**Background**

A regional electricity utility inspects its indoor switch rooms and plant rooms on foot. Rounds are infrequent, and staff must stand close to live equipment. The utility will tender for a rail-mounted inspection robot that patrols an overhead rail, lowers a camera head beside the equipment, records and moves on. It wants 120 robots a year. This is a middle-priced product: cost matters, but after availability.

**Goals**

- Travel at 1 m/s, on slopes up to 7° and round bends of 1.5 m radius.
- Return to a stored stop within 25 mm.
- Lower the cameras by 1.5 m at 0.1 m/s.
- Look all round at 60°/s, and from straight up to straight down at 40°/s.
- Zoom optically at least 25 times and read surface temperatures to 500 °C.
- Carry 2 kg of optional instruments on the camera head.
- Sense gas, and let the control room listen and speak.
- Cover a 4-hour round of 5 km between charges, and recharge within 4 hours.
- Stop for obstacles in either direction and below.

**Constraints**

- Stowed: at most 1,100 mm long, 600 mm wide and 850 mm below the top of the rail.
- Robot and starter rail together: at most 65 kg.
- The starter rail gives at least 2 m of travel and can be extended. Site hangers stand 1.5 m apart.
- There are no live conductors along the route. The site's charging station has two sprung shoes, 50 mm apart, and gives 8 A.
- A 100 N sideways push on the lowered head leaves no permanent damage.
- A broken wheel axle must not drop the robot. A power cut must not lower the head.
- Emergency stops on the robot and by radio.
- A dead, stowed robot can be opened for repair.
- Indoors, 5 to 40 °C, with dust and occasional drips; no explosive atmosphere.

## Design

## What the patrol demands

1. **Mass and climbing.** The mass budget is 51 kg: 40 kg of robot and 11 kg of rail. Adding up the pieces gives nearer 58 kg, still to be weighed, so I size for a 47 kg robot with 2 kg of options. On 7° it needs 49 × 9.81 × sin 7° = 59 N. With about 20 N of rolling drag that makes 80 N.

2. **The sideways push.** Fully lowered, the cameras hang 2.04 m below the rollers that guide the robot. A 100 N push there is 204 N m of roll, and this sizes the guidance.

## Staying on the rail

3. **Two swivelling bogies, 540 mm apart.** A rigid four-wheel frame is simpler, but on a 1.5 m bend its ends stand at asin(270/1,500) = 10.4° to the rail and its wheels scrub. Each bogie therefore turns on two 6004 bearings.

4. **An I-section rail, 100 × 60 mm, in 6063-T6.** The wheels run on the lower flange and the web stays free for guidance. With the robot midway between hangers it sags about 0.3 mm (480 N on 1.5 m, I = 1.88 × 10⁶ mm⁴). Lengths of 2,480 and 735 mm meet at the same splice that later extensions use.

5. **Rollers at two heights.** Four guide rollers per bogie run on the flange edges. Two steady rollers pinch the web 82 mm higher. The push loads them with 204 N m / 82 mm / 2 bogies = 1.25 kN. All stand on eccentrics of 0.5 mm throw, so they can be set to the rail and reset for wear.

6. **One driven bogie, pressed to the rail.** It carries about 240 N. If dust halves the friction to 0.3, that grips only 72 N, less than the 80 N needed. Two sprung wheels under the top flange add 300 N, which raises the grip to 162 N.
   - The motor gives 0.64 N m × 10 × 0.9 / 35 mm = 165 N, rated at 160 N, at up to 1.1 m/s.
   - Spur gears and a cross shaft under the rail drive the second wheel.
   - Each driven wheel carries 270 N. Its inboard 6001 bearing takes 270 × 32/12 = 720 N, against a rating of about 5 kN.

7. **Catching faults.** Two 4 mm stainless hooks per bogie reach over the lower flange with 4 mm of clearance. At the rail's ends, a full-speed run brings ½ × 49 × 1² = 24.5 J, plus 4 J of motor push, to a 30 J absorber. At the motor's peak push the total would be 32.5 J, so magnetic switches slow the robot before it gets there. Should one fail, the absorber can be overloaded, so a stronger one has to be fitted.

## Lowering the cameras 1.5 m

8. **A five-stage scissor as guide.** The height limit leaves about 260 mm for the folded lift.
   - A telescopic mast with 60 mm overlaps would need nine nested tubes, each adding play.
   - Bare ropes fold small but let the head swing.
   - Links of 360 mm fold to 150 mm and open to 1,650 mm. Four such stages could never exceed 1,440 mm.

9. **Ropes lift; the scissor only guides.** A screw pushing the scissor's sliding foot would need 136 N × 5 / tan 4.8° = 8.1 kN near the folded position. Two ropes need only the weight: platform, head, options and half the scissor, 13.9 kg or 136 N.
   - The hoist gives 0.32 N m × 100 × 0.42 = 13.4 N m, or 380 N on 70 mm drums.
   - Each 1.5 mm rope holds 1.3 kN, so either one carries the load alone.
   - The worm gearbox is self-locking and the motor has a brake, so a power cut leaves the head in place.

10. **Links of 25 × 8 mm in 6061-T6.** I estimate 130 MPa under the push, against 240 MPa; a pull test must confirm it. Polymer bushes run dry on 7075 pins. The upper sliding foot has two guide blocks in tandem, which resist its twisting.

## Aiming

11. **Worm drives for pan and tilt.** Direct drives would need brakes. A 50:1 worm with 3.3° of lead holds by itself. Each axis is rated at 1.5 N m.
    - Tilt needs about 1.3 N m: 2 kg of options 50 mm off the axis (1.0 N m) and the forward-set cameras and bezels (0.3 N m). That leaves 0.2 N m for the drag of the seals, still to be measured; if they take more, tilt needs a stronger motor.
    - Pan needs about 0.6 N m, to bring 4.7 kg at 0.1 m radius, and 2 kg of options outside the pods at about 0.18 m, to 60°/s in 0.2 s.
    - Paired 6805 and 6804 bearings carry the shafts.
    - A slip ring lets pan turn without a stop.

## Power and signals

12. **A 25.6 V, 20 Ah battery (512 Wh).** Four hours of electronics at 58 W take about 260 Wh with converter losses. Driving 5 km at a constant 80 N takes about 170 Wh. Half this battery would not finish the round. Two flush brass contacts meet the station's shoes.

13. **One flat cable, 18 × 2 mm, down the scissor.** Snap-on ducts carry it along each stage, with loops of at least 13 mm radius between them. It holds power, the stop circuit and Ethernet.

14. **Stopping.** The platform's button or the radio trips a safety relay. Two contactors then cut both servo drives and their brakes close. They don't reach pan and tilt, so the platform's board cuts those motors when the stop circuit goes dead. The radio's contacts come before the platform in that circuit, so it goes dead there whichever opens it.

## Covers that open without power

15. **An open-bottomed tub.** Its 686 × 250 mm opening passes the 676 × 236 mm platform, so the tub comes down over a dead, folded lift, provided the camera pods lie along the rail. If a dead head stopped across it, a 2.5 mm key through a plugged hole in the head's cover turns the pan worm by hand. The price is that dust can enter from below.

## Making 120 a year

- **Extruded 6063-T6:** rail, stiffening angles and camera pods, all of constant section.
- **Laser-cut aluminium:** chassis, deck, platform plate, links and lugs. The hoods are also bent, with welded ribs.
- **Milled 6061-T6:** bogie bases, cheeks, cranks, head plates and bezels, with the corners of closed pockets rounded for the cutter.
- **Turned:** axles, shafts, pins, posts, drums and spacers. Spur and worm gears also have their teeth cut.
- **Thermoformed:** the PC-ABS tub and ABS platform cover, with 3° of draft. Injection tools this large would not pay back.
- **Injection-moulded ABS:** the 18 cover fixing blocks per robot, 2,160 a year, with 1° of draft.
- **Printed PA12:** sensor housings, rope keepers, cable ducts and similar small shapes.
- **Bought:** motors, gearboxes, drivers, battery, computer, cameras, sensors, bearings, guides and ropes.

## Assembly and service

1. Fit stiffeners, upper guide, hoist and electronics to the chassis.
2. Add posts and deck, lower in both bogies, then fit the hoods.
3. Hang the scissor, then the platform with its head.
4. Feed each rope stud-first from its drum to the platform. Level the platform with the nuts, which adjust 5 mm either way.
5. Slide in the battery, fit the tub, run the robot onto the rail and fit the end stops.

For service, turn the pods along the rail, by hand if the robot is dead. Then lower the tub 120 mm, unplug its five leads and take it away.

## Check against the brief

| Target | Verdict |
|---|---|
| 1 m/s, 7° | Met: 160 N available, 80 N needed |
| 1.5 m bends | To be tested on curved rail; the bogies and hoods allow 10.4° |
| Stop within 25 mm | To be tested; motor encoder corrected by RFID tags |
| 1.5 m at 0.1 m/s | Met: 1,650 − 150 = 1,500 mm; 30 rpm on 70 mm drums gives 0.11 m/s |
| Pan and tilt | Speeds (500 and 333 rpm at the motors), continuous pan and ±90° tilt met; the view straight up is missed, as the platform blocks it. Cameras set wide enough to look past it would still have the 500 mm wide tub above them: can the utility accept a view that ends at the platform's edge? |
| Zoom, temperature | Met: 30 times, 550 °C |
| 2 kg of options | Missed: the drives can turn 2 kg within 50 mm of the tilt axis, seal drag permitting, but the head has no seat for it. The pods' outer walls need a tapped seat; the room beneath the platform has to be worked out |
| Gas, speech | Met: sensor, speaker and microphone fitted |
| 5 km, 4 hours | Met with a new battery: about 445 of 512 Wh, including lifts, even at a constant 80 N; to be tested with an aged one. Below 445 / 512 = 87% of its capacity it fails at that load, so it must be replaced by then or enlarged |
| Recharge | Met: the electronics take 2.5 of the 8 A, so the round's 17.4 Ah needs 17.4 / 5.5 = 3.2 h, plus the final taper |
| Obstacles | To be tested; a laser scanner and ultrasound watch each end. Below, one ultrasonic sensor looks past the platform, which may hide what lies under it; its beam has to be worked out, as the slack-rope switches act only on contact. A single scanner would leave people at the other end to ultrasound alone; the second costs a fifth lead to the tub and an eleventh socket on the computer |
| Stowed size | Met: about 914 × 500 mm, and 736 mm below the rail top at the worst tilt |
| 65 kg | Met: 51 kg budgeted, about 58 kg by addition |
| Starter rail | Met: 2.3 m of travel |
| 100 N push | To be tested; the steady-roller arms have the least margin |
| Axle break, power cut | Met: the bogie's other wheel takes up to 540 N, which puts 1.44 kN on its 5 kN bearing, with the hooks behind it; the self-locking worm holds the drums' 136 N × 35 mm = 4.8 N m, backed by the brake |
| Emergency stops | Met: the robot's button and the radio each stop travel, lift, pan and tilt; cameras, speech and gas sensing stay on |
| Opening when dead | Met: across the rail the pods span 302 mm, too wide for the 250 mm opening, but at most 90° × 50 / 360° = 12.5 turns of the pan worm by hand bring them along it |
| No live conductors | Met: the robot runs on its battery |
| Drips, dust, 5 to 40 °C | To be tested, once the bare circuit boards have a coating and the heat under the tub is worked out |
| Availability | Not shown: the lives of tyres, ropes and bushes must be calculated |
| Cost | Not costed |

Two more weaknesses remain. At full reach I expect 50 N sideways to move the cameras 30 to 40 mm before they spring back. Midway between hangers the rail also twists by 0.02 to 0.05 rad, which adds 40 to 100 mm; a closed rail section would cut this and has to be worked out. Both ropes also depend on one worm wheel and its key. If either breaks the head falls, so the drum shaft needs its own overspeed brake, whose torque and place beside the drums have to be worked out. The model below has neither this brake, the seat for options nor the stronger absorbers yet, and it can't be released without them.

design.py (build123d, millimetres) builds the pieces and their assembly, and ends with product, the parts list, where each made piece names the folder of its shop programs. Part 1 of 5:

FILE: design.py
"""Rail-hung inspection robot: a two-bogie carriage, a rope hoist guided by a five-stage scissor, and a pan-tilt camera head."""

import math
from bisect import bisect
from functools import cache
from itertools import accumulate

from build123d import *


SIDES = (-1, 1)
UP, DOWN, RIGHT, LEFT, BACK, FRONT = (0, 0, 1), (0, 0, -1), (1, 0, 0), (-1, 0, 0), (0, 1, 0), (0, -1, 0)
ORIGIN = (0, 0, 0)


def pair(half, about=0):
    return [about - half, about + half]


def grid(xs, ys, zs):
    xs, ys, zs = (v if isinstance(v, (list, tuple, range)) else [v] for v in (xs, ys, zs))
    return [(x, y, z) for x in xs for y in ys for z in zs]


# Standards
PITCH = {3: 0.5, 4: 0.7, 5: 0.8, 6: 1.0, 8: 1.25}  # ISO 261 coarse
CLEARANCE = {3: 3.4, 4: 4.5, 5: 5.5, 6: 6.6, 8: 9}  # ISO 273 medium
CAP_HEAD = {3: 5.5, 4: 7, 5: 8.5, 6: 10, 8: 13}  # ISO 4762
SUNK_HEAD = {3: 6, 5: 11.2}  # self-tapping, ISO 10642
DOWEL_D, DOWEL_L, DOWEL_IN, REAM = 3, 8, 5, 0.2  # ISO 2338 m6 in H7
KEY = {4: (2.5, 1.8), 5: (3, 2.3)}  # DIN 6885: depth in the shaft, depth in the hub
BEARINGS = {"608": (8, 22, 7), "688": (8, 16, 5), "6001": (12, 28, 8), "6004": (20, 42, 12), "6804": (20, 32, 7), "6805": (25, 37, 7)}
END_PLAY = 0.3  # between opposed bearings
EDGE_BREAK = 0.3  # milled on the flat pieces, filed by hand on hoods and rails
LEAD_IN, SLIP, PRESS, NIP = 0.4, 0.03, 0.02, 0.2  # chamfer; play of a slip fit; grip of an N7 bearing seat, and of a pin that only its fit holds; what a clamped stack stands over its shaft

# Rail
RAIL_Z = 1898.4  # the rail's underside, with the head's lowest screw at z = 0
RAIL_H, RAIL_W, RAIL_FLANGE, RAIL_WEB = 100, 60, 6, 5
RAIL_START, RAIL_JOINT, RAIL_END = -1445, 1035, 1770
BEND_R = 1500  # a site's tightest bend
RAIL_EYE, RAIL_EYE_D = (7, 86), 4
CLIP_X, CLIP_L, CLIP_W, CLIP_H, CLIP_SCREW = [-1003, -562, 681, 1218], 40, 50, 8, 13
MAGNET_Y, MAGNET_D, MAGNET_T = 20, 6, 3  # in the outermost clips, where the creep zones begin
STOP_H, STOP_SCREW, STOP_PLATE, STOP_FIN = 22, (12, 17), 6, 18
STOP_X = [RAIL_START + CLIP_L / 2, RAIL_END - CLIP_L / 2]
SPLICE_T, SPLICE_X, SPLICE_Y = 6, [-75, -25, 25, 75], 18

# Deck and carriage hoods
DECK_Z, DECK_T, GASKET_T = RAIL_Z - 14, 2, 12
HOOD_L, HOOD_Y, HOOD_H, HOOD_FOOT, HOOD_FOOT_L, HOOD_T = 830, 205, 98, 20, 730, 1.5
HOOD_BEND = 2
RIB_X, RIB_T, RIB_H = [-327, 0, 327], 4, 112
DOCK_AT, DOCK_L, DOCK_W, DOCK_H = (-412, 160), 56, 50, 60
DOCK_SCREWS, DOCK_RAMP, DOCK_HOLE = (20, pair(17)), (16, 4), 12  # the charging station and its two sprung shoes belong to the site
CONTACT_L, CONTACT_W, CONTACT_T, CONTACT_X, CONTACT_Z, CONTACT_SCREW = 34, 16, 3, 7, 22, 11
ANTENNAS, MOTOR_GROMMET = {"Antenna": (-380, -218), "Stop antenna": (372, -218)}, (10, -150)
READER_X, READER_SCREW, BREAKER_AT = -55, 32, (398, 140)
STOP_WAY = 30  # the slot through which a rail stop reaches a bogie

# Bogies, heights from the top of the base
BOGIE_X, BOGIE_Z, BASE_L, BASE_W, BASE_T, BASE_LAND = 270, RAIL_Z - 50, 160, 108, 10, 2
WHEEL_D, WHEEL_W, WHEEL_RIM, WHEEL_Y, TYRE_SQUASH = 70, 20, 58, 8, 0.15
AXLE_D, AXLE_H = 12, RAIL_Z + RAIL_FLANGE + WHEEL_D / 2 - BOGIE_Z
GEAR_M, GEAR_TEETH, GEAR_W, BACKLASH = 2, 35, 10, 0.1
CROSS_H = AXLE_H - GEAR_M * GEAR_TEETH
CHEEK_Y, CHEEK_T, CHEEK_W, CHEEK_SCREW, KEEPER_R, SPACER_L = 36, 18, 54, 21, 17.5, 4
CHEEK_OUT = CHEEK_Y + CHEEK_T
WHEEL_BEARINGS_L, CHEEK_BOSS_D = 2 * BEARINGS["6001"][2] + SPACER_L, 36  # spacers part a wheel's two bearings, and a boss carries the inboard one toward the wheel
JOURNAL_D, JOURNAL_PILOT, JOURNAL_RELIEF = AXLE_D + PRESS / 2, 1, (11.4, WHEEL_Y + 2)  # ground to m5, as the inner rings turn under the load; relief: diameter, up to
WHEEL_BEARING_SEAT = BEARINGS["6001"][1] - PRESS / 2  # M7; the bearings are sealed and have C3 clearance
GEAR_Y = CHEEK_OUT + SPACER_L
EAR_X, EAR_Z, STANDOFF_L, DRIVE_PLATE_T = 36, 27, 18, 4
BEVEL_BOX, BEVEL_SCREW, BEVEL_NECK = 62, 23, 74
BEVEL_Y = CHEEK_OUT + STANDOFF_L + DRIVE_PLATE_T
SWIVEL = math.asin(BOGIE_X / BEND_R)  # 10.4 degrees
ROLLER_D, ROLLER_X, ROLLER_SQUASH, ROLLER_LIP = 30, 60, 0.25, 37
THROW, POST_FLATS, PIN_FLATS = 0.5, (16, 6), (10, 2.5)  # guide and steady rollers stand on eccentrics, which a spanner sets to their squash; flats: across, high
ROLLER_POST_D, PRESSURE_POST_D = 18, 14
ROLLER_Y, ROLLER_H = (RAIL_W + ROLLER_D) / 2 - ROLLER_SQUASH, RAIL_Z + 1 - BOGIE_Z
CHEEK_H, CHEEK_MIDDLE = AXLE_H + EAR_Z + 7, CHEEK_Y + CHEEK_T / 2
STEADY_D, STEADY_SQUASH, STEADY_ARM_T, STEADY_SCREW, SHIM_T = 28, 0.35, 5, 15, 1  # two rollers pinch the web face to face, 82 mm above the inboard guide rollers, and hold the robot in roll
STEADY_ARM_OVER = 4  # their arms stand over the cheeks toward the rail
STEADY_Y = (RAIL_WEB + STEADY_D) / 2 - STEADY_SQUASH
HOOD_TOP = HOOD_Y - math.ceil(ROLLER_X * math.sin(SWIVEL) + STEADY_Y * math.cos(SWIVEL) + STEADY_D / 2 + 5)  # in the tightest bend the hoods' edges clear these rollers by 5 mm
HOOD_LINE = [(-HOOD_FOOT, HOOD_T / 2), (HOOD_T / 2, HOOD_T / 2), (HOOD_T / 2, HOOD_H - HOOD_T / 2), (HOOD_TOP, HOOD_H - HOOD_T / 2)]
PRESSURE_D, PRESSURE_W, PRESSURE_SQUASH, PRESSURE_POST = 44, 10, 0.6, 12  # two sprung wheels under the top flange add 150 N each to the 240 N on the driven tyres
PRESSURE_H = RAIL_Z + RAIL_H - RAIL_FLANGE - PRESSURE_D / 2 + PRESSURE_SQUASH - BOGIE_Z
CRANK_X, CRANK_EYE, CRANK_W, CRANK_WEB, CRANK_LIFT = 54, 9, 28, 7.5, 1.5  # off the rail, the guide bolt's head holds a wheel CRANK_LIFT above its running height
CRANK_H, CRANK_FORK = CHEEK_H - CRANK_EYE, CRANK_EYE + 2
CRANK_ARM = CRANK_H - AXLE_H  # both arms of the bell crank
SPRING_WIRE, SPRING_D, SPRING_COILS, SPRING_FREE, SPRING_L = 2, 13, 9, 42, 31  # 13.6 N/mm: 150 N, which 1 mm of scatter and wear changes by 9%
SPRING_SEAT, GUIDE_BOLT_L = CRANK_X + CRANK_FORK - SPRING_L, SPRING_L + CRANK_WEB + CRANK_LIFT
SHOCK_D, SHOCK_PITCH, SHOCK_L, SHOCK_STROKE, SHOCK_CAP, SHOCK_FACE, SHOCK_H = 14, 1.5, 80, 25, 8, 145, 30.5  # it takes the 28 J of a run at full speed
BRACKET_L, BRACKET_W, BRACKET_TOP, BRACKET_SCREW = 20, 42, 40, 15
BRACKET_X = (BASE_L - BRACKET_L) / 2
ZONE_SCREW, ZONE_SCREW_H, ZONE_T = 6, 27, 6
HOOK_T, HOOK_SCREWS = 4, [30, 46]
SWIVEL_SCREW, SWIVEL_PILOT, COLUMN_SEAT, COLUMN_SCREW = 14, 16, 55, 23
WHEEL_KEY, GEAR_KEY, BEVEL_KEY = (WHEEL_Y + 12, 16), (GEAR_Y + GEAR_W / 2, 8), (BEVEL_Y + BEVEL_BOX / 2, 16)  # middle, length
SERVO_60 = dict(frame=60, pilot=50, circle=70, screw=5, shaft=14, nose=30, length=132)  # 60 mm servo flange
SERVO_40 = dict(frame=40, pilot=30, circle=46, screw=4, shaft=8, nose=25, length=124)  # 40 mm servo flange

# Chassis, hoist and electrics, heights from the top of the chassis
CHASSIS_Z, CHASSIS_L, CHASSIS_W, CHASSIS_T = RAIL_Z - 127, 720, 448, 5
CHASSIS_WINDOWS = [(148, 72, 96, 76), (-140, 78, 150, 64), (-262, 182, 100, 40), (262, 182, 100, 40), (-320, 85, 44, 56), (-320, -85, 44, 56), (320, 85, 44, 56)]  # x, y, length, width
POST_X, POST_Y, POST_L = [-295, -200, 200, 295], 216, DECK_Z - DECK_T - CHASSIS_Z  # the battery slides out between them
ANGLE_L, ANGLE_W, ANGLE_T, ANGLE_Y, ANGLE_GAUGE, ANGLE_X = 640, 25, 4, 126, 15, [-300, -110, 110, 300]
DRUM_D, DRUM_PITCH, DRUM_GROOVES, DRUM_BORE_L, DRUM_L, DRUM_DEPTH, DRUM_ROOT = 70, 2, (20, 40), 22, 48, 0.75, 1
ROPE_D, ROPE_Y, STUD_THREAD, STUD_TOP = 1.5, 96, (-16, 10), 20  # blackened 7 x 19 stainless ropes, 1.3 kN each
HOIST_X, HOIST_H, HOIST_D, DRUM_Y, DRUM_HUB = DRUM_D / 2, 57, 14, 72, 12
PAY_OUT = math.pi * DRUM_D / 360  # mm of rope a degree
KEEPER_GAP, KEEPER_WALL, KEEPER_L, KEEPER_SCREWS = 1.3, 3, DRUM_L - DRUM_HUB, (48, 10)
KEEPER_Y = DRUM_Y + DRUM_L - KEEPER_L / 2
FAIRLEAD_Y, FAIRLEAD_T, FAIRLEAD_SCREW = ROPE_Y + 3, 3, 14
SLACK_X, SLACK_SCREW, SLACK_H = -42, 18, 20
DRUM_KEY, WORM_BOX_KEY = (DRUM_Y + DRUM_BORE_L / 2, 16), (0, 40)
WORM_BOX_HUB, WORM_BOX_DROP, WORM_BOX_NECK, WORM_BOX_FEET = 63, 30, 55, (27, 22)  # size 030
BAY_Y, EAR, EAR_T = 166, 6, 3.5
BATTERY_Y, BATTERY_L, BATTERY_W, BATTERY_H, BATTERY_SCREW = 174, 364, 92, 92, (172, 15)
BATTERY_SOCKETS, BREAKER_POLES = (45, 65), (72, 100)  # heights: CAN and power; the battery's pole and the dock's
UNITS = {  # x, y, length, width, height, sockets
    "Computer": (-270, -BAY_Y, 110, 84, 42, [(x, y) for x in (-40, -20, 0, 20, 40) for y in (-24, 24)] + [(-40, 0)]),
    "Lift driver": (-143, -BAY_Y, 90, 70, 30, [(x, y) for x in (-33, -11, 11, 33) for y in (-24, 24)]),
    "Travel driver": (115, -BAY_Y, 90, 70, 30, [(x, y) for x in (-33, -11, 11, 33) for y in (-24, 24)]),
    "Safety relay": (245, -BAY_Y, 90, 70, 24, [(x, y) for x in (-30, 30) for y in (-24, 24)]),
    "Contactor": (140, [-100, -55], 44, 40, 40, [(-12, -10), (-12, 10), (12, 0)]),
    "Converter": (-140, -100, 80, 40, 24, [(28, 0)]),
    "Radio stop": (-140, -55, 70, 40, 28, [(24, 0), (-24, 0)])}
POWER_BOARD_X, POWER_BOARD, HEAD_BOARD, BOARD_T, BOARD_INSET, PILLAR_L = -14, (130, 80), (120, 90), 1.6, 5, 10
POWER_PLUGS = {"battery": (-46, 20), "contactors": (2, 24), "travel": (46, 26), "lift": (46, 10), "dock": (-44, -30), "converter": (-1, -18), "computer": (0, -32), "platform": (35, -32), "stop": (44, -19), "radio": (44, -6)}
HEAD_PLUGS = {"trunk": (32, 36), "switch": (-18, 36), "zoom": (-45, 36), "thermal": (-36, 36), "pan": (52, 22), "tilt": (52, -14), "pan home": (36, -37), "tilt home": (21, -37), "sonar": (4, -37), "gas": (-13, -37), "button": (7, 36), "speaker": (-30, -37), "microphone": (-43, -37)}

# Tub
TUB_Z, TUB_H, TUB_BAND, TUB_WALL = RAIL_Z - 25, 340, 107, 2.5
TUB_END, TUB_SIDE, TUB_CORNER, TUB_BOW, TUB_CREASE = 451, 249, 90, 1100, 7
FORM_DRAFT = 3  # the upright bands lean in for the forming tool
LEAN = math.tan(math.radians(FORM_DRAFT))
TUB_HULL = [  # depth, half length, half width, corner radius
    (85, 486, 292, 118), (107, 448, 263, 118), (130, 429, 259, 140), (170, 413, 259, 147), (210, 401, 260, 150), (238, 392, 257, 149),
    (258, 385, 237, 129), (285, 375, 201, 102), (312, 362, 163, 77), (340, 340, 123, 48), (362, 312, 91, 28)]
OPENING_L, OPENING_W, OPENING_CORNER, OPENING_STEP, OPENING_RISE = 686, 250, 8, (-205, 10), 45  # it passes the platform, and its step the stop button
BLOCK_X, BLOCK_RISE, BLOCK_IN = [-305, -130, 130, 305], DECK_Z - DECK_T - TUB_Z, 12
BLOCK_W, BLOCK_WALL, BLOCK_SHELF, INSERT_D, MOULD_DRAFT = 30, 2.5, -2, 5, 1
TUB_SONAR_DROP, SONAR_L, SONAR_W, SONAR_T, SONAR_D, SONAR_EYE, SONAR_BARREL = 67, 70, 28, 3, 16, 12, 12
SONAR_HOLE, SONAR_SLOT = SONAR_D + 0.2, SONAR_D + 0.8  # silicone fills the gaps
POD_SONAR_Y, POD_SONAR_DROP = -159, 343
SCANNER_X, SCANNER_DROP, SCANNER_SCREW, HOUSING_END, HOUSING_W, HOUSING_TOP = 402, 305, 20, 455, 100, 128
SCANNER_LEAD_DROP, SCANNER_PLATE_T, SCANNER_PLATE_SCREWS = 220, 2, ([-18, 44], pair(42))

# Scissor
STAGES, LINK_L, LINK_W, LINK_T, LINK_ANGLE = 5, 360, 25, 8, 54  # a 100 N push across the rail or a 170 N snag along it takes the links to 130 MPa, of 240
SPAN, RISE = LINK_L * math.cos(math.radians(LINK_ANGLE)), LINK_L * math.sin(math.radians(LINK_ANGLE))
STOWED_H, STROKE, OVERRUN, FOOT_X = 150, 1500, 10, -179
SPACER_D, SPACER_WAIST, SPACER_SPAN, SPACER_COLLAR = 29.5, 20, 68, 12
SLIDER_X = [FOOT_X + math.sqrt(LINK_L**2 - rise**2) for rise in ((STOWED_H + STROKE + OVERRUN) / STAGES, SPACER_D)]  # at the hard stops
PIN_D, PIN_SEAT, PIN_BODY, INNER_Y, BUSH_D, BUSH_FLANGE, THRUST_T = 10, 10.5, 12, 60, 12, 1, 1.5
OUTER_Y = INNER_Y + LINK_T + BUSH_FLANGE
PIN_END = OUTER_Y + LINK_T + THRUST_T + 0.5
LUG_H, LUG_R, LUG_SLOPE, LUG_SCREW, FOOT_L, FOOT_H, FOOT_SINK = 38, 14, 27, 13, 44, 20, 7
FOOT_IN = FOOT_L / 2 - LUG_R  # each foot lies this far inward of its pivot
FOOT_SCREW, FOOT_LAND, FOOT_WALL = (20, 28), 7.5, 17  # of the hinged feet: a driver passes beside the pins
GUIDE_H, GUIDE_L, GUIDE_BLOCK, GUIDE_SCREW, GUIDE_HOLES = 14, 345, 60, 14, range(-140, 141, 40)  # MGW12H
GUIDE_BLOCKS = {"upper slider": pair(GUIDE_BLOCK / 2 + 1), "lower slider": [3.5]}  # two in tandem take a side push's 170 N m of yaw as 2.7 kN each, of 8.2
GUIDE_X, SLIDE_STOP_D, SLIDE_STOP_H, SLIDE_STOP_Y = round(sum(SLIDER_X) / 2) - FOOT_IN, 14, 20, 29
SLIDE_STOP_X = SLIDER_X[0] - FOOT_IN - (FOOT_L + SLIDE_STOP_D) / 2
LIMIT_AT, LIMIT_GAP = (round(SLIDER_X[0]) - FOOT_IN - FOOT_L / 2 + 3, -48), 1  # the foot's edge trips it 6 mm of stroke before the stop
STOW_SENSOR_AT, STOW_SENSOR_D, STOW_SENSOR_L = (225, 78), 18, 50  # it looks down at the platform plate
TOP_PIN_Z = CHASSIS_Z - CHASSIS_T - GUIDE_H - LUG_H
LOW_PIN_Z = TOP_PIN_Z - STAGES * RISE
TRUNK_T, TRUNK_W, TRUNK_TOP_X, TRUNK_LOW_X = 2, 18, 304, -222  # flat high-flex hybrid cable: six 0.25 mm2 cores and two foil-screened 100 ohm twisted pairs to Cat 5e
TRUNK_Y, TRUNK_SLOT, TRUNK_BEND = -(INNER_Y + SPACER_SPAN / 2) / 2, (32, 12), 13  # its plugs pass the slots
DUCT_END, DUCT_WALL = LINK_L / 2 - 45, 1.5
DUCT_LINE = [(-DUCT_END, -TRUNK_BEND), (25 - DUCT_END, -TRUNK_BEND), (0, 9), (DUCT_END, TRUNK_BEND)]

# Platform
PLATFORM_Z, PLATFORM_L, PLATFORM_W, PLATFORM_H, PLATFORM_WALL = LOW_PIN_Z - LUG_H, 676, 236, 116, 2.5
PLATFORM_BAND = 66  # as the formed floor may come out 2 mm thicker toward the pods
PLATFORM_EDGE, PLATFORM_SWEEP_X, PLATFORM_SWEEP, PLATFORM_BLEND, DRAIN_X, DRAIN_Y, DRAIN_D = 7, 255, 15, 150, [-152, -144, -136], -100, 5
LOBE_X, LOBE_L, LOBE_W, LOBE_ROUND, LOBE_EDGE = 262, 152, 228, 28, 16
LOBE_DRAINS = pair(35, -LOBE_X), pair(85)  # in the corners of the left lobe's floor; the right lobe drains round the gas sensor
ANCHOR_L, ANCHOR_W, ANCHOR_H, ANCHOR_SPAN, ANCHOR_T, ANCHOR_SCREW = 48, 12, 13, 26, 5, 18.5  # each rope is set 5 mm either way from above, with the platform hanging
PLATE_Z, PLATE_T, PLATE_BLOCK_X = PLATFORM_Z - GUIDE_H, 4, [-275, -230, -175, 60, 270]
PLATE_GAP, TRAY_X = 2, -204  # the tray left of TRAY_X lifts out with the electronics
PLATE_WALL_Y = PLATFORM_W / 2 - PLATFORM_WALL - (GUIDE_H + PLATE_T + BLOCK_RISE) * LEAN
PLATFORM_SONAR_DROP, GAS_X, GAS_D, GAS_SCREW, COVER_HOLE = 38, 244, 47, 15, 50
HEAD_BOARD_AT, SWITCH_AT, SWITCH_L, SPEAKER_AT, MICROPHONE_AT = (-268, 32), (-286, -58), 60, (-LOBE_X, 30), (-LOBE_X, -50)  # the board lies across, 18 mm inside the tray's dripping edges
SWITCH_H, SWITCH_SOCKETS = 20, {"board": (-15, 10), "trunk": (-15, -10), "zoom": (15, -10), "thermal": (15, 10)}
BUTTON_DROP = 83  # on the back of the left lobe, clear of the scissor
BUTTON_AT = (-LOBE_X, LOBE_W / 2 - BUTTON_DROP * LEAN, -BUTTON_DROP)

# Head, from the crossing of the pan and tilt axes
TILT_Z = PLATFORM_Z - 168  # so that the pods, which swing 96 mm, clear a flat cover by 6 mm at every pan angle
HEAD_W, HEAD_D, HEAD_TOP, HEAD_BOTTOM, HEAD_ROUND, SIDE_T, SIDE_BEVEL, ROOF_T, WRAP_T = 110, 156, 90, -51, 9, 6, 1, 8, 1.5
HEAD_IN, WRAP_Y, WRAP_Z, WRAP_BEND = HEAD_W / 2 - SIDE_T, HEAD_D / 2 - 1.5, HEAD_BOTTOM + 0.5, 7
WRAP_LAP, ROOF_LAP, ROOF_LIP, WRAP_GASKET_T, WRAP_GAP = 4, 5, 2.5, 3, 2  # the wrap laps a rebate in both sides and the roof, whose lips hold its foam squeezed by a third
WRAP_W, WRAP_TOP, REBATE_Y = 2 * (HEAD_IN + WRAP_LAP) - 0.4, HEAD_TOP - ROOF_T + ROOF_LAP - 0.5, WRAP_Y - WRAP_T - WRAP_GAP
WRAP_LINE, WRAP_GASKET_LINE = ([(y * (WRAP_Y - inset), z) for y, z in ((-1, WRAP_TOP), (-1, WRAP_Z + inset), (1, WRAP_Z + inset), (1, WRAP_TOP))] for inset in (WRAP_T / 2, WRAP_T + WRAP_GASKET_T / 2))
BULKHEAD_Y, BULKHEAD_T, BULKHEAD_SCREW_Z, ROOF_SCREW_Y, WRAP_SCREW_X, WIRE_WAY = 23, 6, [-27, 14], 62, 25, (0, 16)
BULKHEAD_DOWEL_Z, ROOF_DOWEL_Y, DOWEL_SLOT = [-36, 74], 45, 5  # dowels and the hub's spigot hold the worms' centres within 0.04 mm
WORM_M, WORM_TEETH, WORM_D, WORM_L, WORM_ROOT, WORM_WHEEL_W, WORM_HUB_D, WORM_HUB_AT, WORM_BACKLASH = 0.8, 50, 14, 16, 0.53, 8, 32, 9, 0.05
WORM_CENTRES, WORM_LEAD, WORM_HELIX = (WORM_M * WORM_TEETH + WORM_D) / 2, math.pi * WORM_M, math.degrees(math.atan(WORM_M / WORM_D))
WORM_NECK, WORM_SCREW_AT, PAN_WHEEL_Z, TILT_WHEEL_X, WHEEL_SEAT, FLAT, FLAT_W = 11.6, 16, 50, 25, 22, 1, 6
WORM_TIP, WORM_KEEPER = NIP - BULKHEAD_Y - BEARINGS["688"][2], 8.4
WORM_BEVEL, WORM_BORE, WORM_FLOOR = 2, 5, 3
WORM_AT = {"pan": (-WORM_CENTRES, PAN_WHEEL_Z), "tilt": (TILT_WHEEL_X, -WORM_CENTRES)}
HOME_AT = {"pan": (0, PAN_WHEEL_Z + WORM_HUB_AT), "tilt": (TILT_WHEEL_X + WORM_HUB_AT, 0)}
PAN_KEY_AT, PAN_KEY_HOLE = (WORM_AT["pan"][0], -WRAP_Y, WORM_AT["pan"][1]), 8  # through it a 2.5 mm key turns the pan worm by its end screw
NEMA_SCREW, NEMA_PILOT, STEPPER_L = 15.5, 22, 34  # NEMA 17
HUB_SEAT, HUB_H, HUB_SCREW, SPINDLE_TOP, SPINDLE_BORE, SPINDLE_SCREW = 24, 29, 20, PLATE_Z - PLATE_T - TILT_Z, 15.6, (8, 17)
HUB_SPIGOT_D, HUB_SPIGOT = 42, 2
PAN_SEAT_Z, SPINDLE_END = HEAD_TOP - HUB_SPIGOT, PAN_WHEEL_Z - WORM_WHEEL_W / 2
SPINDLE_NECK, SPINDLE_WINDOW_Z, SPINDLE_WINDOW, TILT_BORE, NOTCH_W, NOTCH_PAST = 28, SPINDLE_TOP - 18, 14, 13, 22, 3.5
SLIP_RING_D, SLIP_RING_L, SLIP_RING_FLAT, SLIP_RING_SCREW_Z, SLIP_RING_DOG = 15.5, 36, 3, 72, (-5.1, 37)
TILT_PIN_D, TILT_PIN_X, TILT_STOP_Z = 4, -36, -5.3  # hard stops at 95 degrees each way
POD_X, POD_W, POD_H, POD_CHAMFER, POD_WALL, POD_FRONT, POD_BACK = 107, 88, 94, 19, 3, -70, 80
POD_PORT, POD_HUB_T, POD_HUB_L, POD_HUB_SCREW, SLED_SCREW_Y = (15, 39.5), 10, 64, (26, 10), [-55, -15]
POD_INSIDE = POD_X - POD_W / 2 + POD_WALL
BEZEL_T, BEZEL_SEAT, CAP_T, CAP_BEVEL, WINDOW_D, WINDOW_T, LAMP_AT, SENSOR_AT, SLOT_Z = 14, 5, 4, 1.5, 58, 3, (34, -13), (33, 15), 37.5
POD_GASKET_T, POD_GAP = 1.5, 1  # bezels and caps seat on the screw ports, which leaves the foam on the tube's wall squeezed by a third
WINDOW_SEAT, WINDOW_BEVEL, BREATHER_Y = WINDOW_D + 0.2, 0.9, -64
CAMERA_W, CAMERA_H, CAMERA_FRONT, CAMERA_BACK = 50, 60, -79, 11


# Features that many pieces share


def facing(point, out, x=None):
    return Plane(point, x_dir=x or (BACK if abs(out[0]) > 0.9 else RIGHT), z_dir=out)


def block(length, width, z0, z1, at=(0, 0), corner=0, mode=Mode.ADD):
    with BuildSketch(Plane.XY.offset(z0)) as outline:
        with Locations(at):
            RectangleRounded(length, width, corner) if corner else Rectangle(length, width)
    extrude(outline.sketch, z1 - z0, mode=mode)


def boss(points, out, d, height, mode=Mode.ADD):
    with Locations([facing(p, out).location for p in points]):
        Cylinder(d / 2, abs(height), align=(Align.CENTER, Align.CENTER, Align.MIN if height > 0 else Align.MAX), mode=mode)


def drill(points, out, d, depth):
    """Holes in the face that looks along out."""
    boss(points, out, d, -depth, Mode.SUBTRACT)


def tap(points, out, d, depth):
    """Blind threads, drilled three pitches deeper than they are tapped."""
    drill(points, out, d, depth)
    drill(points, out, d - PITCH[d], depth + 3 * PITCH[d])


def countersink(points, out, d, depth):
    drill(points, out, CLEARANCE[d], depth)
    with Locations([facing(p, out).location for p in points]):
        Cone(0, SUNK_HEAD[d] / 2, SUNK_HEAD[d] / 2, align=(Align.CENTER, Align.CENTER, Align.MAX), mode=Mode.SUBTRACT)


def dowel_holes(points, out, depth):
    """Blind and reamed."""
    drill(points, out, DOWEL_D, depth)
    drill(points, out, DOWEL_D - REAM, depth + 0.6)


def turned(start, steps, bores=()):
    """A revolved body with chamfered corners. steps: (diameter, up to z); bores: (diameter, from z, to z)."""
    with BuildSketch() as half:
        for (d, z1), z0 in zip(steps, [start] + [z for _, z in steps]):
            with Locations((0, z0)):
                Rectangle(d / 2, z1 - z0, align=Align.MIN)
        for d, z0, z1 in bores:
            with Locations((0, z0)):
                Rectangle(d / 2, z1 - z0, align=Align.MIN, mode=Mode.SUBTRACT)
        face = half.face()
        short = [v for e in face.edges() if e.length < 2 * LEAD_IN for v in e.vertices()]
        proud = [v for v in face.vertices() if v.X > 0.1 and v not in short and sum(face.is_inside(p) for p in grid(pair(0.01, v.X), pair(0.01, v.Y), 0)) == 1]
        if proud:
            chamfer(proud, LEAD_IN)
    revolve(Plane.XZ * half.sketch, Axis.Z)


def ring(bore, d, height):
    with BuildPart() as part:
        boss([ORIGIN], UP, d, height)
        drill([ORIGIN], DOWN, bore, height)
    return part.part


def sleeve(bore, d, length):
    with BuildPart() as part:
        turned(0, [(d, length)], [(bore, 0, length)])
    return part.part


def pillar(d, length, thread):
    with BuildPart() as part:
        turned(0, [(d, length)])
        tap([ORIGIN], DOWN, thread, 2.4 * thread)
        tap([(0, 0, length)], UP, thread, 2.4 * thread)
    return part.part


def keyseats(d, width, keys):
    with BuildSketch(facing((d / 2 - KEY[width][0], 0, 0), RIGHT, UP)) as seats:
        for middle, length in keys:
            with Locations((middle, 0)):
                SlotOverall(length, width)
    extrude(seats.sketch, width, mode=Mode.SUBTRACT)


def keyway(d, width, length):
    reach = d / 2 + KEY[width][1]
    block(reach, width, 0, length, (reach / 2, 0), mode=Mode.SUBTRACT)


def helical_groove(d, depth, root, flank_angle, lead, z0, turns, left=False):
    """Cuts a groove of trapezoid section that starts on +x at z0."""
    mouth = root / 2 + (depth + 0.1) * math.tan(math.radians(flank_angle))
    section = Face(Wire.make_polygon([(d / 2 - depth, 0, -root / 2), (d / 2 + 0.1, 0, -mouth), (d / 2 + 0.1, 0, mouth), (d / 2 - depth, 0, root / 2)]))
    turn = Solid.sweep(section, Wire([Edge.make_helix(lead, lead, d / 2, lefthand=left)]), is_frenet=True)
    for k in range(turns):
        add(Pos(0, 0, z0 + k * lead) * turn, mode=Mode.SUBTRACT)


def gear_outline(module, teeth, backlash):
    """20 degree involute teeth, the first on +x."""
    pitch_r = module * teeth / 2
    base_r, root_r, tip_r = pitch_r * math.cos(math.radians(20)), pitch_r - 1.25 * module, pitch_r + module
    involute = lambda r: math.tan(math.acos(min(base_r / r, 1))) - math.acos(min(base_r / r, 1))
    half = lambda r: (math.pi * module / 2 - backlash) / (2 * pitch_r) + involute(pitch_r) - involute(r)
    spot = lambda k, s, r: Vector(r, 0).rotate(Axis.Z, 360 * k / teeth + s * math.degrees(half(r)))
    with BuildSketch() as outline:
        with BuildLine():
            for k in range(teeth):
                for s in SIDES:
                    ThreePointArc(*(spot(k, s, r) for r in (root_r, pitch_r, tip_r)))
                Line(spot(k, -1, tip_r), spot(k, 1, tip_r))
                Line(spot(k, 1, root_r), spot(k + 1, -1, root_r))
        make_face()
    return outline.sketch


def folded(line, thickness, radius, length):
    """Sheet along x, bent to a centre line in y and z."""
    with BuildSketch(Plane.YZ) as section:
        with BuildLine():
            FilletPolyline(line, radius=radius + thickness / 2)
        trace(line_width=thickness)
    extrude(section.sketch, length / 2, dir=RIGHT, both=True)


# Covers


def plan(end, side, corner):
    """The tub's outline from above: straight sides, bowed ends, round corners."""
    back = end - TUB_BOW + math.sqrt(TUB_BOW**2 - side**2)
    with BuildSketch() as outline:
        with BuildLine():
            for s in SIDES:
                ThreePointArc((s * back, -side), (s * end, 0), (s * back, side))
                Line((-back, s * side), (back, s * side))
        make_face()
        fillet(outline.vertices(), corner)
    return outline.sketch


def flank(points, inset):
    """The reach at any depth of a fair curve through (reach, depth) points, moved inward by inset."""
    curve = Edge.make_spline([Vector(*p) for p in points])
    fine = [curve @ (k / 200) + (curve % (k / 200)).rotate(Axis.Z, 90) * inset for k in range(201)]

    def reach(depth):
        k = min(max(bisect([p.Y for p in fine], depth), 1), 200)
        return fine[k - 1].X + (fine[k].X - fine[k - 1].X) * (depth - fine[k - 1].Y) / (fine[k].Y - fine[k - 1].Y)

    return reach


@cache
def tub_form(inset=0.0, over=0.0):
    """The tub as a solid: the upright band trims a flared hull, which leaves a flat panel down each side."""
    root2 = math.sqrt(2)
    end = flank([(e, d) for d, e, s, r in TUB_HULL], inset)
    side = flank([(s, d) for d, e, s, r in TUB_HULL], inset)
    diagonal = flank([((e + s) / root2 - r * (root2 - 1), d) for d, e, s, r in TUB_HULL], inset)
    depths = range(TUB_BAND - 13, TUB_H + 12, 9)
    band = lambda d: Pos(0, 0, -d) * plan(*(v - inset - d * LEAN for v in (TUB_END, TUB_SIDE, TUB_CORNER)))
    with BuildPart() as form:
        loft([Pos(0, 0, -d) * plan(end(d), side(d), ((end(d) + side(d)) / root2 - diagonal(d)) / (root2 - 1)) for d in depths])
        block(3 * TUB_END, 3 * TUB_SIDE, -depths[0], over + 1)
        loft([band(-over), band(TUB_H + over)], ruled=True, mode=Mode.INTERSECT)
        fillet([e for e in form.edges() if all(-TUB_H + 1 < v.Z < -1 for v in e.vertices())], TUB_CREASE - inset)
    return form.part


def tub_opening():
    x, y, (step_x, step) = OPENING_L / 2, OPENING_W / 2, OPENING_STEP
    with BuildSketch() as outline:
        Polygon((-x, -y), (x, -y), (x, y), (step_x + step, y), (step_x, y + step), (-x, y + step), align=None)
        fillet(outline.vertices(), OPENING_CORNER)
    return outline.sketch


def make_tub():
    with BuildPart() as tub:
        add(tub_form())
        add(tub_form(TUB_WALL, 2), mode=Mode.SUBTRACT)
        extrude(Pos(0, 0, OPENING_RISE - TUB_H) * tub_opening(), 2 * OPENING_RISE, dir=DOWN, mode=Mode.SUBTRACT)
        for s in SIDES:
            drill(grid(s * TUB_END, pair(SONAR_EYE), -TUB_SONAR_DROP), (s, 0, 0), SONAR_D + 1, 20)
            drill([(s * TUB_END, 0, -SCANNER_LEAD_DROP)], (s, 0, 0), 16, 80)  # scanner lead
        drill([(0, POD_SONAR_Y, -TUB_H)], DOWN, 12, 50)  # sonar lead
    return tub.part


@cache
def platform_form(inset=0.0, over=0.0):
    """The platform cover as a solid: a band with a deep lobe at each end."""
    grow = 2 * (over * LEAN - inset)
    with BuildPart() as band:
        with BuildSketch(Plane.XY.offset(over)):
            Rectangle(PLATFORM_L + grow, PLATFORM_W + grow)
        extrude(amount=-(PLATFORM_BAND + over - inset), taper=FORM_DRAFT)
        for s in SIDES:
            sweep = Plane((s * PLATFORM_SWEEP_X, 0, -PLATFORM_BAND), z_dir=Vector(0, 0, 1).rotate(Axis.Y, -s * PLATFORM_SWEEP))
            split(bisect_by=sweep.offset(inset))
        fillet(band.edges().group_by(Axis.Z)[0].filter_by(Axis.Y), PLATFORM_BLEND - inset)
        fillet([e for e in band.edges() if e.center().Z < over - 1 and (abs(e.center().Y) > 1 or abs(e.center().X) > PLATFORM_L / 2 - 10)], PLATFORM_EDGE - inset)
    with BuildPart() as lobe:
        with BuildSketch(Plane.XY.offset(over)):
            with Locations((LOBE_X, 0)):
                Rectangle(LOBE_L + grow, LOBE_W + grow)
        extrude(amount=-(PLATFORM_H + over - inset), taper=FORM_DRAFT)
        fillet(lobe.edges().group_by(Axis.Z)[0].filter_by(Axis.Y), LOBE_ROUND - inset)
        fillet([e for e in lobe.edges() if abs(e.center().Y) > 1 and e.center().Z < over - 1], LOBE_EDGE - inset)
    with BuildPart() as form:
        add([band.part, lobe.part, lobe.part.rotate(Axis.Z, 180)])
    return form.part


def make_platform_cover():
    with BuildPart() as cover:
        add(platform_form())
        add(platform_form(PLATFORM_WALL, 2), mode=Mode.SUBTRACT)
        drill(grid([0, GAS_X], 0, -PLATFORM_H), DOWN, COVER_HOLE, PLATFORM_H)
        drill(grid(pair(SONAR_EYE), -PLATFORM_W / 2, -PLATFORM_SONAR_DROP), FRONT, SONAR_D + 1, 10)
        drill([Vector(BUTTON_AT) + Vector(0, 2, 0)], BACK, 16.5, 10)  # stop button
        drill(grid(DRAIN_X, DRAIN_Y, -PLATFORM_BAND) + grid(*LOBE_DRAINS, -PLATFORM_H), DOWN, DRAIN_D, 2 * PLATFORM_WALL)
        drill(grid([SPEAKER_AT[0] + k for k in (-10, 0, 10)], [SPEAKER_AT[1] + k for k in (-10, 0, 10)], -PLATFORM_H), DOWN, 4, 10)
        drill([(*MICROPHONE_AT, -PLATFORM_H)], DOWN, 4, 10)
    return cover.part


def make_fixing_block():
    """Bonded at y = 0 to the tool side of a cover's wall, while screwed to a jig that rests on the trimmed rim; it takes a brass insert."""
    top, foot = BLOCK_SHELF, BLOCK_SHELF - 20
    with BuildPart() as part:
        with BuildSketch(Plane.XY.offset(top)):
            Rectangle(BLOCK_W, BLOCK_IN + 7, align=(Align.CENTER, Align.MAX))
        extrude(amount=foot - top, taper=MOULD_DRAFT)
        with BuildSketch(Plane.XY.offset(top - BLOCK_WALL)):
            with Locations((0, -BLOCK_WALL - 0.7)):
                RectangleRounded(BLOCK_W - 2 * BLOCK_WALL, 2 * BLOCK_IN, 1.2, align=(Align.CENTER, Align.MAX))
        extrude(amount=foot - top, taper=-MOULD_DRAFT, mode=Mode.SUBTRACT)
        fillet(part.edges().filter_by_position(Axis.Z, *pair(0.1, top - BLOCK_WALL)).sort_by(Axis.Y)[1:], 0.8)
        with BuildSketch(Plane.YZ):
            Polygon((top * LEAN, top), (-20, top), (-20, top - 4), (-5, foot), (foot * LEAN, foot), align=None)
        extrude(amount=BLOCK_W, both=True, mode=Mode.INTERSECT)
        with BuildSketch(Plane.XY.offset(top)):
            with Locations((0, -BLOCK_IN)):
                Circle(5.25)
        extrude(amount=BLOCK_RISE - top, taper=MOULD_DRAFT)
        fillet(part.edges().filter_by_position(Axis.Z, *pair(0.1, top)).filter_by(GeomType.CIRCLE), 0.8)
        with BuildSketch(Plane.XY.offset(BLOCK_RISE)):
            with Locations((0, -BLOCK_IN)):
                Circle(INSERT_D / 2 + SLIP)
        extrude(amount=-10, taper=MOULD_DRAFT / 2, mode=Mode.SUBTRACT)
    return part.part


def sonar_eyes(depth):
    """One eye locates a sonar, and the other stands in a slot."""
    with BuildSketch() as eyes:
        with Locations((-SONAR_EYE, 0)):
            Circle(SONAR_HOLE / 2)
        with Locations((SONAR_EYE, 0)):
            SlotOverall(SONAR_SLOT, SONAR_HOLE)
    extrude(eyes.sketch, depth, mode=Mode.SUBTRACT)


def make_sonar_bezel():
    with BuildPart() as bezel:
        with BuildSketch():
            SlotOverall(SONAR_L, SONAR_W)
        extrude(amount=SONAR_T)
        with BuildSketch(Plane.XY.offset(SONAR_T)):
            SlotOverall(SONAR_L - 6, SONAR_W - 6)
        extrude(amount=-SONAR_T / 2, mode=Mode.SUBTRACT)
        sonar_eyes(SONAR_T)
    return bezel.part


def make_sonar_pod():
    with BuildPart() as pod:
        block(48, 30, 0, 50, corner=6)
        fillet(pod.edges().group_by(Axis.Z)[0], 2)
        block(44, 22, SONAR_BARREL + 1, 50, corner=3, mode=Mode.SUBTRACT)
        sonar_eyes(20)
        add(Pos(0, -POD_SONAR_Y, POD_SONAR_DROP) * tub_form(), mode=Mode.SUBTRACT)
    return pod.part


def make_scanner_plate():
    with BuildPart() as plate:
        block(86, HOUSING_W, 0, SCANNER_PLATE_T, (HOUSING_END - SCANNER_X - 43, 0), corner=5)
        drill(grid(pair(SCANNER_SCREW), pair(SCANNER_SCREW), 0) + grid(*SCANNER_PLATE_SCREWS, 0), DOWN, CLEARANCE[3], SCANNER_PLATE_T)
        drill([ORIGIN], DOWN, 16, SCANNER_PLATE_T)
    return plate.part


def make_scanner_housing():
    reach, height, floor = HOUSING_END - SCANNER_X, SCANNER_DROP - HOUSING_TOP, SCANNER_PLATE_T
    with BuildPart() as housing:
        block(2 * reach + 4, HOUSING_W + 4, floor, 20, corner=7)
        block(2 * reach, HOUSING_W, floor, 90, corner=5)
        block(2 * reach - 8, HOUSING_W - 4, 90, height, corner=5)
        block(2 * reach - 5, HOUSING_W - 5, floor + 3, 87.5, corner=2.5, mode=Mode.SUBTRACT)
        block(2 * reach - 13, HOUSING_W - 9, floor + 3, height - 2.5, corner=2.5, mode=Mode.SUBTRACT)
        block(54, 54, floor, floor + 3, corner=5, mode=Mode.SUBTRACT)
        boss(grid(*SCANNER_PLATE_SCREWS, floor), UP, 12, 11)
        drill(grid(*SCANNER_PLATE_SCREWS, floor), DOWN, 2.3, 11)
        add(Pos(-SCANNER_X, 0, SCANNER_DROP) * tub_form(), mode=Mode.SUBTRACT)
    return housing.part


# Rail


def rail_section():
    with BuildSketch() as section:
        Rectangle(RAIL_WEB, RAIL_H, align=(Align.CENTER, Align.MIN))
        with Locations((0, RAIL_FLANGE / 2), (0, RAIL_H - RAIL_FLANGE / 2)):
            RectangleRounded(RAIL_W, RAIL_FLANGE, 0.8)
        fillet([v for v in section.vertices() if abs(v.X) < RAIL_WEB], 3)
    return section.sketch


def rail(x0, x1):
    under = [x + k - x0 for x in CLIP_X + [RAIL_JOINT] for k in pair(CLIP_SCREW) if x0 < x + k < x1]
    stops = [x + k - x0 for x in STOP_X for k in pair(STOP_SCREW[0]) if x0 < x < x1]
    over = [RAIL_JOINT + k - x0 for k in SPLICE_X if x0 < RAIL_JOINT + k < x1]
    with BuildPart() as part:
        extrude(Plane.YZ * rail_section(), x1 - x0)
        chamfer(part.faces().filter_by(Axis.X).edges(), EDGE_BREAK)
        tap(grid(under, 0, 0), DOWN, 4, 7)
        drill(grid(stops, pair(STOP_SCREW[1]), 0), DOWN, 5, RAIL_FLANGE)
        drill(grid(over, pair(SPLICE_Y), RAIL_H), UP, 6, RAIL_FLANGE)
        if x0 == RAIL_START:
            drill([(RAIL_EYE[0], -RAIL_WEB / 2, RAIL_EYE[1])], FRONT, RAIL_EYE_D, RAIL_WEB)
    return part.part


def make_long_rail():
    return rail(RAIL_START, RAIL_JOINT)


def make_short_rail():
    return rail(RAIL_JOINT, RAIL_END)


def make_splice_plate():
    with BuildPart() as plate:
        block(180, RAIL_W - 4, 0, SPLICE_T, corner=4)
        drill(grid(SPLICE_X, pair(SPLICE_Y), 0), DOWN, CLEARANCE[6], SPLICE_T)
    return plate.part


def make_joint_strap():
    with BuildPart() as strap:
        block(CLIP_L, CLIP_W, 0, 4, corner=3)
        drill(grid(pair(CLIP_SCREW), 0, 0), DOWN, CLEARANCE[4], 4)
    return strap.part


def make_tag_clip():
    with BuildPart() as clip:
        block(CLIP_L, CLIP_W, -CLIP_H, 0, corner=2)
        block(CLIP_L, CLIP_W - 12, -CLIP_H, -4, mode=Mode.SUBTRACT)
        drill(grid(pair(CLIP_SCREW), 0, 0), UP, CLEARANCE[4], CLIP_H)
        drill([ORIGIN], UP, 16.4, 2.2)  # tag pocket
        drill(grid(0, pair(MAGNET_Y), 0), UP, MAGNET_D + 0.2, MAGNET_T)
    return clip.part


def make_end_stop():
    with BuildPart() as stop:
        block(CLIP_L, CLIP_W, -STOP_PLATE, 0, corner=2)
        block(CLIP_L, STOP_FIN, -STOP_H, 0)
        drill(grid(pair(STOP_SCREW[0]), pair(STOP_SCREW[1]), 0), UP, CLEARANCE[5], STOP_PLATE)
    return stop.part

# Carriage


def deck_blank():
    with BuildPart() as deck:
        with BuildSketch():
            add(plan(TUB_END + 1, TUB_SIDE + 1, TUB_CORNER + 1))
            with Locations(grid(pair(BOGIE_X), 0, 0)):
                RectangleRounded(200, 180, 25, mode=Mode.SUBTRACT)
            with Locations(grid(pair(BOGIE_X + SHOCK_FACE / 2), 0, 0)):
                RectangleRounded(SHOCK_FACE + 20, 84, 8, mode=Mode.SUBTRACT)
            with Locations(grid(pair(TUB_END), 0, 0)):
                Rectangle(SHOCK_FACE, STOP_WAY, mode=Mode.SUBTRACT)
            fillet(vertices().filter_by_position(Axis.Y, *pair(STOP_WAY)), DECK_T)
            with Locations((READER_X, 0)):
                RectangleRounded(40, 40, 5, mode=Mode.SUBTRACT)
            with Locations(grid(BLOCK_X, pair(TUB_SIDE - TUB_WALL - BLOCK_IN - 1.5), 0)):
                SlotOverall(11, CLEARANCE[5], rotation=90, mode=Mode.SUBTRACT)  # the tub's rim may come out 3 mm thicker inward, and 1.5 mm off either way
        extrude(amount=DECK_T)
        drill(grid(POST_X, pair(POST_Y), 0), DOWN, CLEARANCE[5], DECK_T)
        drill([Vector(DOCK_AT) + Vector(p) for p in grid(*DOCK_SCREWS, 0)] + grid(READER_X, pair(READER_SCREW), 0), DOWN, CLEARANCE[4], DECK_T)
        drill([(*DOCK_AT, 0)], DOWN, DOCK_HOLE, DECK_T)
        drill([(*at, 0) for at in ANTENNAS.values()], DOWN, CLEARANCE[6], DECK_T)
        drill([(*MOTOR_GROMMET, 0)], DOWN, 24, DECK_T)
        drill([(*BREAKER_AT, 0)], DOWN, 12.5, DECK_T)
    return deck.part


def make_deck():
    with BuildPart() as deck:
        add(deck_blank())
        chamfer([edge for face in deck.faces().filter_by(Axis.Z) for edge in face.outer_wire().edges()], EDGE_BREAK)
    return deck.part


def make_deck_gasket():
    """One for each side, squeezed 25% by the tub's rim. It closes the seam only: the tub is open below."""
    with BuildPart() as gasket:
        with BuildSketch():
            add(plan(TUB_END + 1, TUB_SIDE + 1, TUB_CORNER + 1))
            add(plan(TUB_END - 8, TUB_SIDE - 8, TUB_CORNER - 8), mode=Mode.SUBTRACT)
            with Locations((0, STOP_WAY / 2)):
                Rectangle(3 * TUB_END, 2 * TUB_SIDE, align=(Align.CENTER, Align.MAX), mode=Mode.SUBTRACT)
        extrude(amount=GASKET_T)
    return gasket.part


def hood_blank():
    with BuildPart() as hood:
        folded(HOOD_LINE, HOOD_T, HOOD_BEND, HOOD_L)
        for x in pair(HOOD_L / 2):
            block(HOOD_L - HOOD_FOOT_L, 3 * HOOD_FOOT, 0, 2 * HOOD_T + HOOD_BEND, (x, 0), mode=Mode.SUBTRACT)
        drill(grid(POST_X, HOOD_Y - POST_Y, 0), DOWN, CLEARANCE[5], HOOD_T)
    return hood.part


def make_hood():
    with BuildPart() as hood:
        add(hood_blank())
        chamfer({edge for axis in (Axis.X, Axis.Y) for k in (0, -1) for edge in hood.faces().sort_by(axis)[k].edges() if edge.length > HOOD_T + 0.1}, EDGE_BREAK)
    return hood.part


def make_hood_rib():
    with BuildPart() as rib:
        with BuildSketch() as outline:
            Polygon((-HOOD_FOOT, HOOD_T), (-4, HOOD_T), (0, HOOD_T + 4), (0, HOOD_H), (HOOD_TOP - 10, HOOD_H), (HOOD_TOP - 10, HOOD_H + 5), (90, RIB_H), (-HOOD_FOOT, RIB_H), align=None)
            fillet(outline.vertices().group_by(Axis.Y)[-1], 2)
        extrude(amount=RIB_T)
    return rib.part


def make_dock_block():
    """Its nose spreads the station's shoes, which slide on to the flush contacts."""
    x, y, (ramp, rise) = DOCK_L / 2, DOCK_W / 2, DOCK_RAMP
    with BuildPart() as part:
        with BuildSketch() as outline:
            Polygon((-x, rise - y), (ramp - x, -y), (x, -y), (x, y), (ramp - x, y), (-x, y - rise), align=None)
            fillet(outline.vertices(), 3)
        extrude(amount=DOCK_H)
        block(DOCK_L - 6, DOCK_W - 28, 0, DOCK_H - 3, corner=3, mode=Mode.SUBTRACT)
        block(DOCK_L - 6, DOCK_W - 14, CONTACT_Z + CONTACT_W / 2, DOCK_H - 3, corner=3, mode=Mode.SUBTRACT)
        drill(grid(*DOCK_SCREWS, 0), DOWN, INSERT_D, 11)
        for s in SIDES:
            with BuildSketch(facing((CONTACT_X, s * y, CONTACT_Z), (0, s, 0))):
                RectangleRounded(CONTACT_L + 0.4, CONTACT_W + 0.4, 4)
            extrude(amount=-CONTACT_T, mode=Mode.SUBTRACT)
            drill(grid(pair(CONTACT_SCREW, CONTACT_X), s * y, CONTACT_Z), (0, s, 0), 2.3, 20)
            drill([(CONTACT_X, s * y, CONTACT_Z)], (0, s, 0), 6, 20)
    return part.part


def make_dock_contact():
    with BuildPart() as contact:
        block(CONTACT_L, CONTACT_W, -CONTACT_T, 0, corner=4)
        countersink(grid(pair(CONTACT_SCREW), 0, 0), UP, 3, CONTACT_T)
    return contact.part


def make_bogie_base():
    posts = pair(ROLLER_X, THROW), pair(ROLLER_Y)
    with BuildPart() as base:
        block(BASE_L, BASE_W, -BASE_T, 0)
        block(BASE_L, 2 * CHEEK_Y, 0, BASE_LAND)
        for x, length in ((-48, 36), (42, 24)):
            block(length, 52, -BASE_T, BASE_LAND, (x, 0), corner=8, mode=Mode.SUBTRACT)
        drill(grid(BRACKET_X, pair(BRACKET_SCREW), -BASE_T), DOWN, CLEARANCE[5], 2 * BASE_T)
        drill([(0, 0, -BASE_T)], DOWN, SWIVEL_PILOT, 2 * BASE_T)
        for x, y in ((SWIVEL_SCREW, SWIVEL_SCREW), (CHEEK_SCREW, CHEEK_MIDDLE)):
            drill(grid(pair(x), pair(y), -BASE_T), DOWN, CLEARANCE[5], 2 * BASE_T)
        drill(grid(*posts, -BASE_T), DOWN, 8.2, 2 * BASE_T)
        drill(grid(*posts, BASE_LAND), UP, ROLLER_POST_D + 2, BASE_LAND)  # room for the eccentric posts to turn
        tap(grid(BASE_L / 2, [s * y for s in SIDES for y in HOOK_SCREWS], -BASE_T / 2), RIGHT, 5, 10)
    return base.part


def cheek(driven):
    """Lies on its inner face, y up; the bearings go in from the outer face."""
    _, seat, width = BEARINGS["6001"]
    with BuildPart() as part:
        with BuildSketch() as outline:
            if driven:
                Rectangle(CHEEK_W, AXLE_H, align=(Align.CENTER, Align.MIN))
                with Locations((0, AXLE_H)):
                    Rectangle(2 * EAR_X + 14, 2 * EAR_Z + 14)
                fillet([v for v in outline.vertices() if v.Y > 1], 7)
                with Locations((CRANK_X / 2, CRANK_H)):
                    SlotCenterToCenter(CRANK_X, 2 * CRANK_EYE)
                with Locations((-EAR_X - 7, AXLE_H)):
                    Circle(18, mode=Mode.SUBTRACT)
                with Locations((SPRING_SEAT, AXLE_H)):
                    RectangleRounded(2 * SPRING_L, 2 * (CRANK_ARM - CRANK_EYE), 7, align=(Align.MIN, Align.CENTER), mode=Mode.SUBTRACT)
            else:
                Rectangle(CHEEK_W, CHEEK_H, align=(Align.CENTER, Align.MIN))
                fillet(outline.vertices().group_by(Axis.Y)[-1], 4)
            low = CROSS_H + 20 if driven else 16
            with Locations((0, low)):
                RectangleRounded(32, AXLE_H - 24 - low, 7, align=(Align.CENTER, Align.MIN), mode=Mode.SUBTRACT)
        extrude(amount=CHEEK_T)
        boss([(0, AXLE_H, 0)], DOWN, CHEEK_BOSS_D, SPACER_L)
        for height, bore, depth in [(AXLE_H, WHEEL_BEARING_SEAT, WHEEL_BEARINGS_L)] + [(CROSS_H, seat - PRESS, width + END_PLAY / 2)] * driven:
            drill([(0, height, CHEEK_T)], UP, bore, depth)
            drill([(0, height, CHEEK_T)], UP, seat - 4, CHEEK_T + SPACER_L)
        tap(grid(0, pair(KEEPER_R, AXLE_H), CHEEK_T), UP, 4, 10)
        tap(grid(pair(CHEEK_SCREW), 0, CHEEK_T / 2), FRONT, 5, 12)
        tap(grid(pair(STEADY_SCREW), CHEEK_H, CHEEK_T / 2), BACK, 5, 12)
        if driven:
            drill([(CRANK_X, CRANK_H, CHEEK_T)], UP, BUSH_D, CHEEK_T)
            tap([(SPRING_SEAT, AXLE_H, CHEEK_T / 2)], RIGHT, 5, 11)
            tap(grid(pair(EAR_X), pair(EAR_Z, AXLE_H), CHEEK_T), UP, 5, 10)
    return part.part


@cache
def make_drive_cheek():
    return cheek(True)


def make_geared_cheek():
    return mirror(make_drive_cheek(), Plane.YZ)


def make_idle_cheek():
    return cheek(False)


def journal_end(tip):
    """Even the shortest axle keeps a pilot that leads into the bearings."""
    return min(CHEEK_OUT, round(tip - JOURNAL_PILOT, 1))


def axle_blank(tip, journal):
    """z is measured from the middle of the rail."""
    with BuildPart() as blank:
        turned(WHEEL_Y - 2, [(18, WHEEL_Y), JOURNAL_RELIEF, (journal, journal_end(tip)), (AXLE_D - SLIP, tip)])
        tap([(0, 0, tip)], UP, 5, 11)
    return blank.part


def axle(end, keys):
    with BuildPart() as part:
        add(axle_blank(end - NIP, JOURNAL_D))
        keyseats(AXLE_D, 4, keys)
    return part.part


def make_idle_axle():
    return axle(CHEEK_OUT, [WHEEL_KEY])


def make_geared_axle():
    return axle(GEAR_Y + GEAR_W, [WHEEL_KEY, GEAR_KEY])


def make_drive_axle():
    return axle(BEVEL_Y + BEVEL_BOX, [WHEEL_KEY, GEAR_KEY, BEVEL_KEY])


def make_cross_shaft():
    end, shoulder = GEAR_Y + GEAR_W - NIP, CHEEK_OUT - BEARINGS["6001"][2]
    with BuildPart() as shaft:
        turned(-end, [(AXLE_D - SLIP, -shoulder), (15.5, shoulder), (AXLE_D - SLIP, end)])
        for s in SIDES:
            tap([(0, 0, s * end)], (0, 0, s), 5, 11)
        keyseats(AXLE_D, 4, [(z, GEAR_KEY[1]) for z in pair(GEAR_KEY[0])])
    return shaft.part


def make_axle_spacer():
    return sleeve(AXLE_D + 0.2, 17, SPACER_L)


def make_cheek_spacer():
    seat = BEARINGS["6001"][1]
    return sleeve(seat - 4, seat - 0.2, SPACER_L)


def lightening_holes(circle, d, length):
    drill([Vector(circle / 2, 0).rotate(Axis.Z, 30 + 60 * k) for k in range(6)], DOWN, d, length)


def make_wheel_hub():
    length = CHEEK_OUT - WHEEL_BEARINGS_L - SPACER_L - WHEEL_Y
    with BuildPart() as hub:
        turned(0, [(WHEEL_RIM - 0.1, WHEEL_W), (24, length)], [(AXLE_D, 0, length)])
        keyway(AXLE_D, 4, length)
        lightening_holes(39, 12, WHEEL_W)
    return hub.part


def make_tyre():
    """At its free size: the robot's weight flattens it on the rail."""
    return sleeve(WHEEL_RIM, WHEEL_D + 2 * TYRE_SQUASH, WHEEL_W)


def spur_gear_blank():
    return sleeve(AXLE_D, GEAR_M * (GEAR_TEETH + 2), GEAR_W)


@cache
def make_wheel_gear():
    with BuildPart() as gear:
        extrude(gear_outline(GEAR_M, GEAR_TEETH, BACKLASH), GEAR_W, dir=UP)
        drill([ORIGIN], DOWN, AXLE_D, GEAR_W)
        keyway(AXLE_D, 4, GEAR_W)
        lightening_holes(41, 14, GEAR_W)
    return gear.part


def make_cross_gear():
    return make_wheel_gear()


def roller_post_blank(d, height):
    bore, _, width = BEARINGS["608"]
    with BuildPart() as post:
        turned(0, [(d, height - 7), (12, height), (bore - SLIP, height + width - NIP)])
    return post.part


def spanner_flats(across, z0, z1):
    for y in pair(across):
        block(2 * across, across, z0, z1, (0, y), mode=Mode.SUBTRACT)


def make_roller_post():
    """An eccentric: it turns about its M8 screw."""
    with BuildPart() as post:
        add(roller_post_blank(ROLLER_POST_D, ROLLER_H))
        spanner_flats(POST_FLATS[0], 0, POST_FLATS[1])
        tap([(THROW, 0, 0)], DOWN, 8, 18)
        tap([(0, 0, ROLLER_H + BEARINGS["608"][2] - NIP)], UP, 5, 12)
    return post.part


def make_pressure_crank():
    """A bell crank, forked over the cheek's eye at the origin: the spring pushes its tail along x, and so its wheel up."""
    wheel = PRESSURE_H - CRANK_H
    with BuildPart() as crank:
        for x0, x1, low, high in ((-CRANK_EYE, CRANK_FORK, -CRANK_EYE, CRANK_EYE), (CRANK_FORK, CRANK_FORK + CRANK_WEB, -CRANK_ARM - CRANK_EYE, wheel + 6), (CRANK_FORK, CRANK_ARM + 7, *pair(6, wheel))):
            block(x1 - x0, CRANK_W, low, high, ((x0 + x1) / 2, 0))
        block(2 * CRANK_FORK, CHEEK_T + 2 * BUSH_FLANGE + 0.1, *pair(CRANK_EYE), mode=Mode.SUBTRACT)
        drill([(0, CRANK_W / 2, 0)], BACK, PIN_D - PRESS, CRANK_W)
        drill([(CRANK_ARM, CRANK_W / 2, wheel)], BACK, CLEARANCE[5], CRANK_W)
        drill([(CRANK_FORK, 0, -CRANK_ARM)], LEFT, 8.5, CRANK_WEB)
    return crank.part


def make_pressure_spring():
    return ring(SPRING_D - 2 * SPRING_WIRE, SPRING_D, SPRING_L)


def make_pressure_post():
    with BuildPart() as post:
        add(roller_post_blank(PRESSURE_POST_D, PRESSURE_POST))
        drill([ORIGIN], DOWN, 5, 2 * PRESSURE_POST)
    return post.part


def make_pressure_tyre():
    """85 Shore A, at its free size; its shoulder stops on the bearing."""
    _, seat, width = BEARINGS["608"]
    with BuildPart() as tyre:
        low, high = pair(PRESSURE_W / 2, width / 2)
        turned(low, [(PRESSURE_D, high)], [(seat + 0.1, low, width), (seat - 3, width, high)])
    return tyre.part
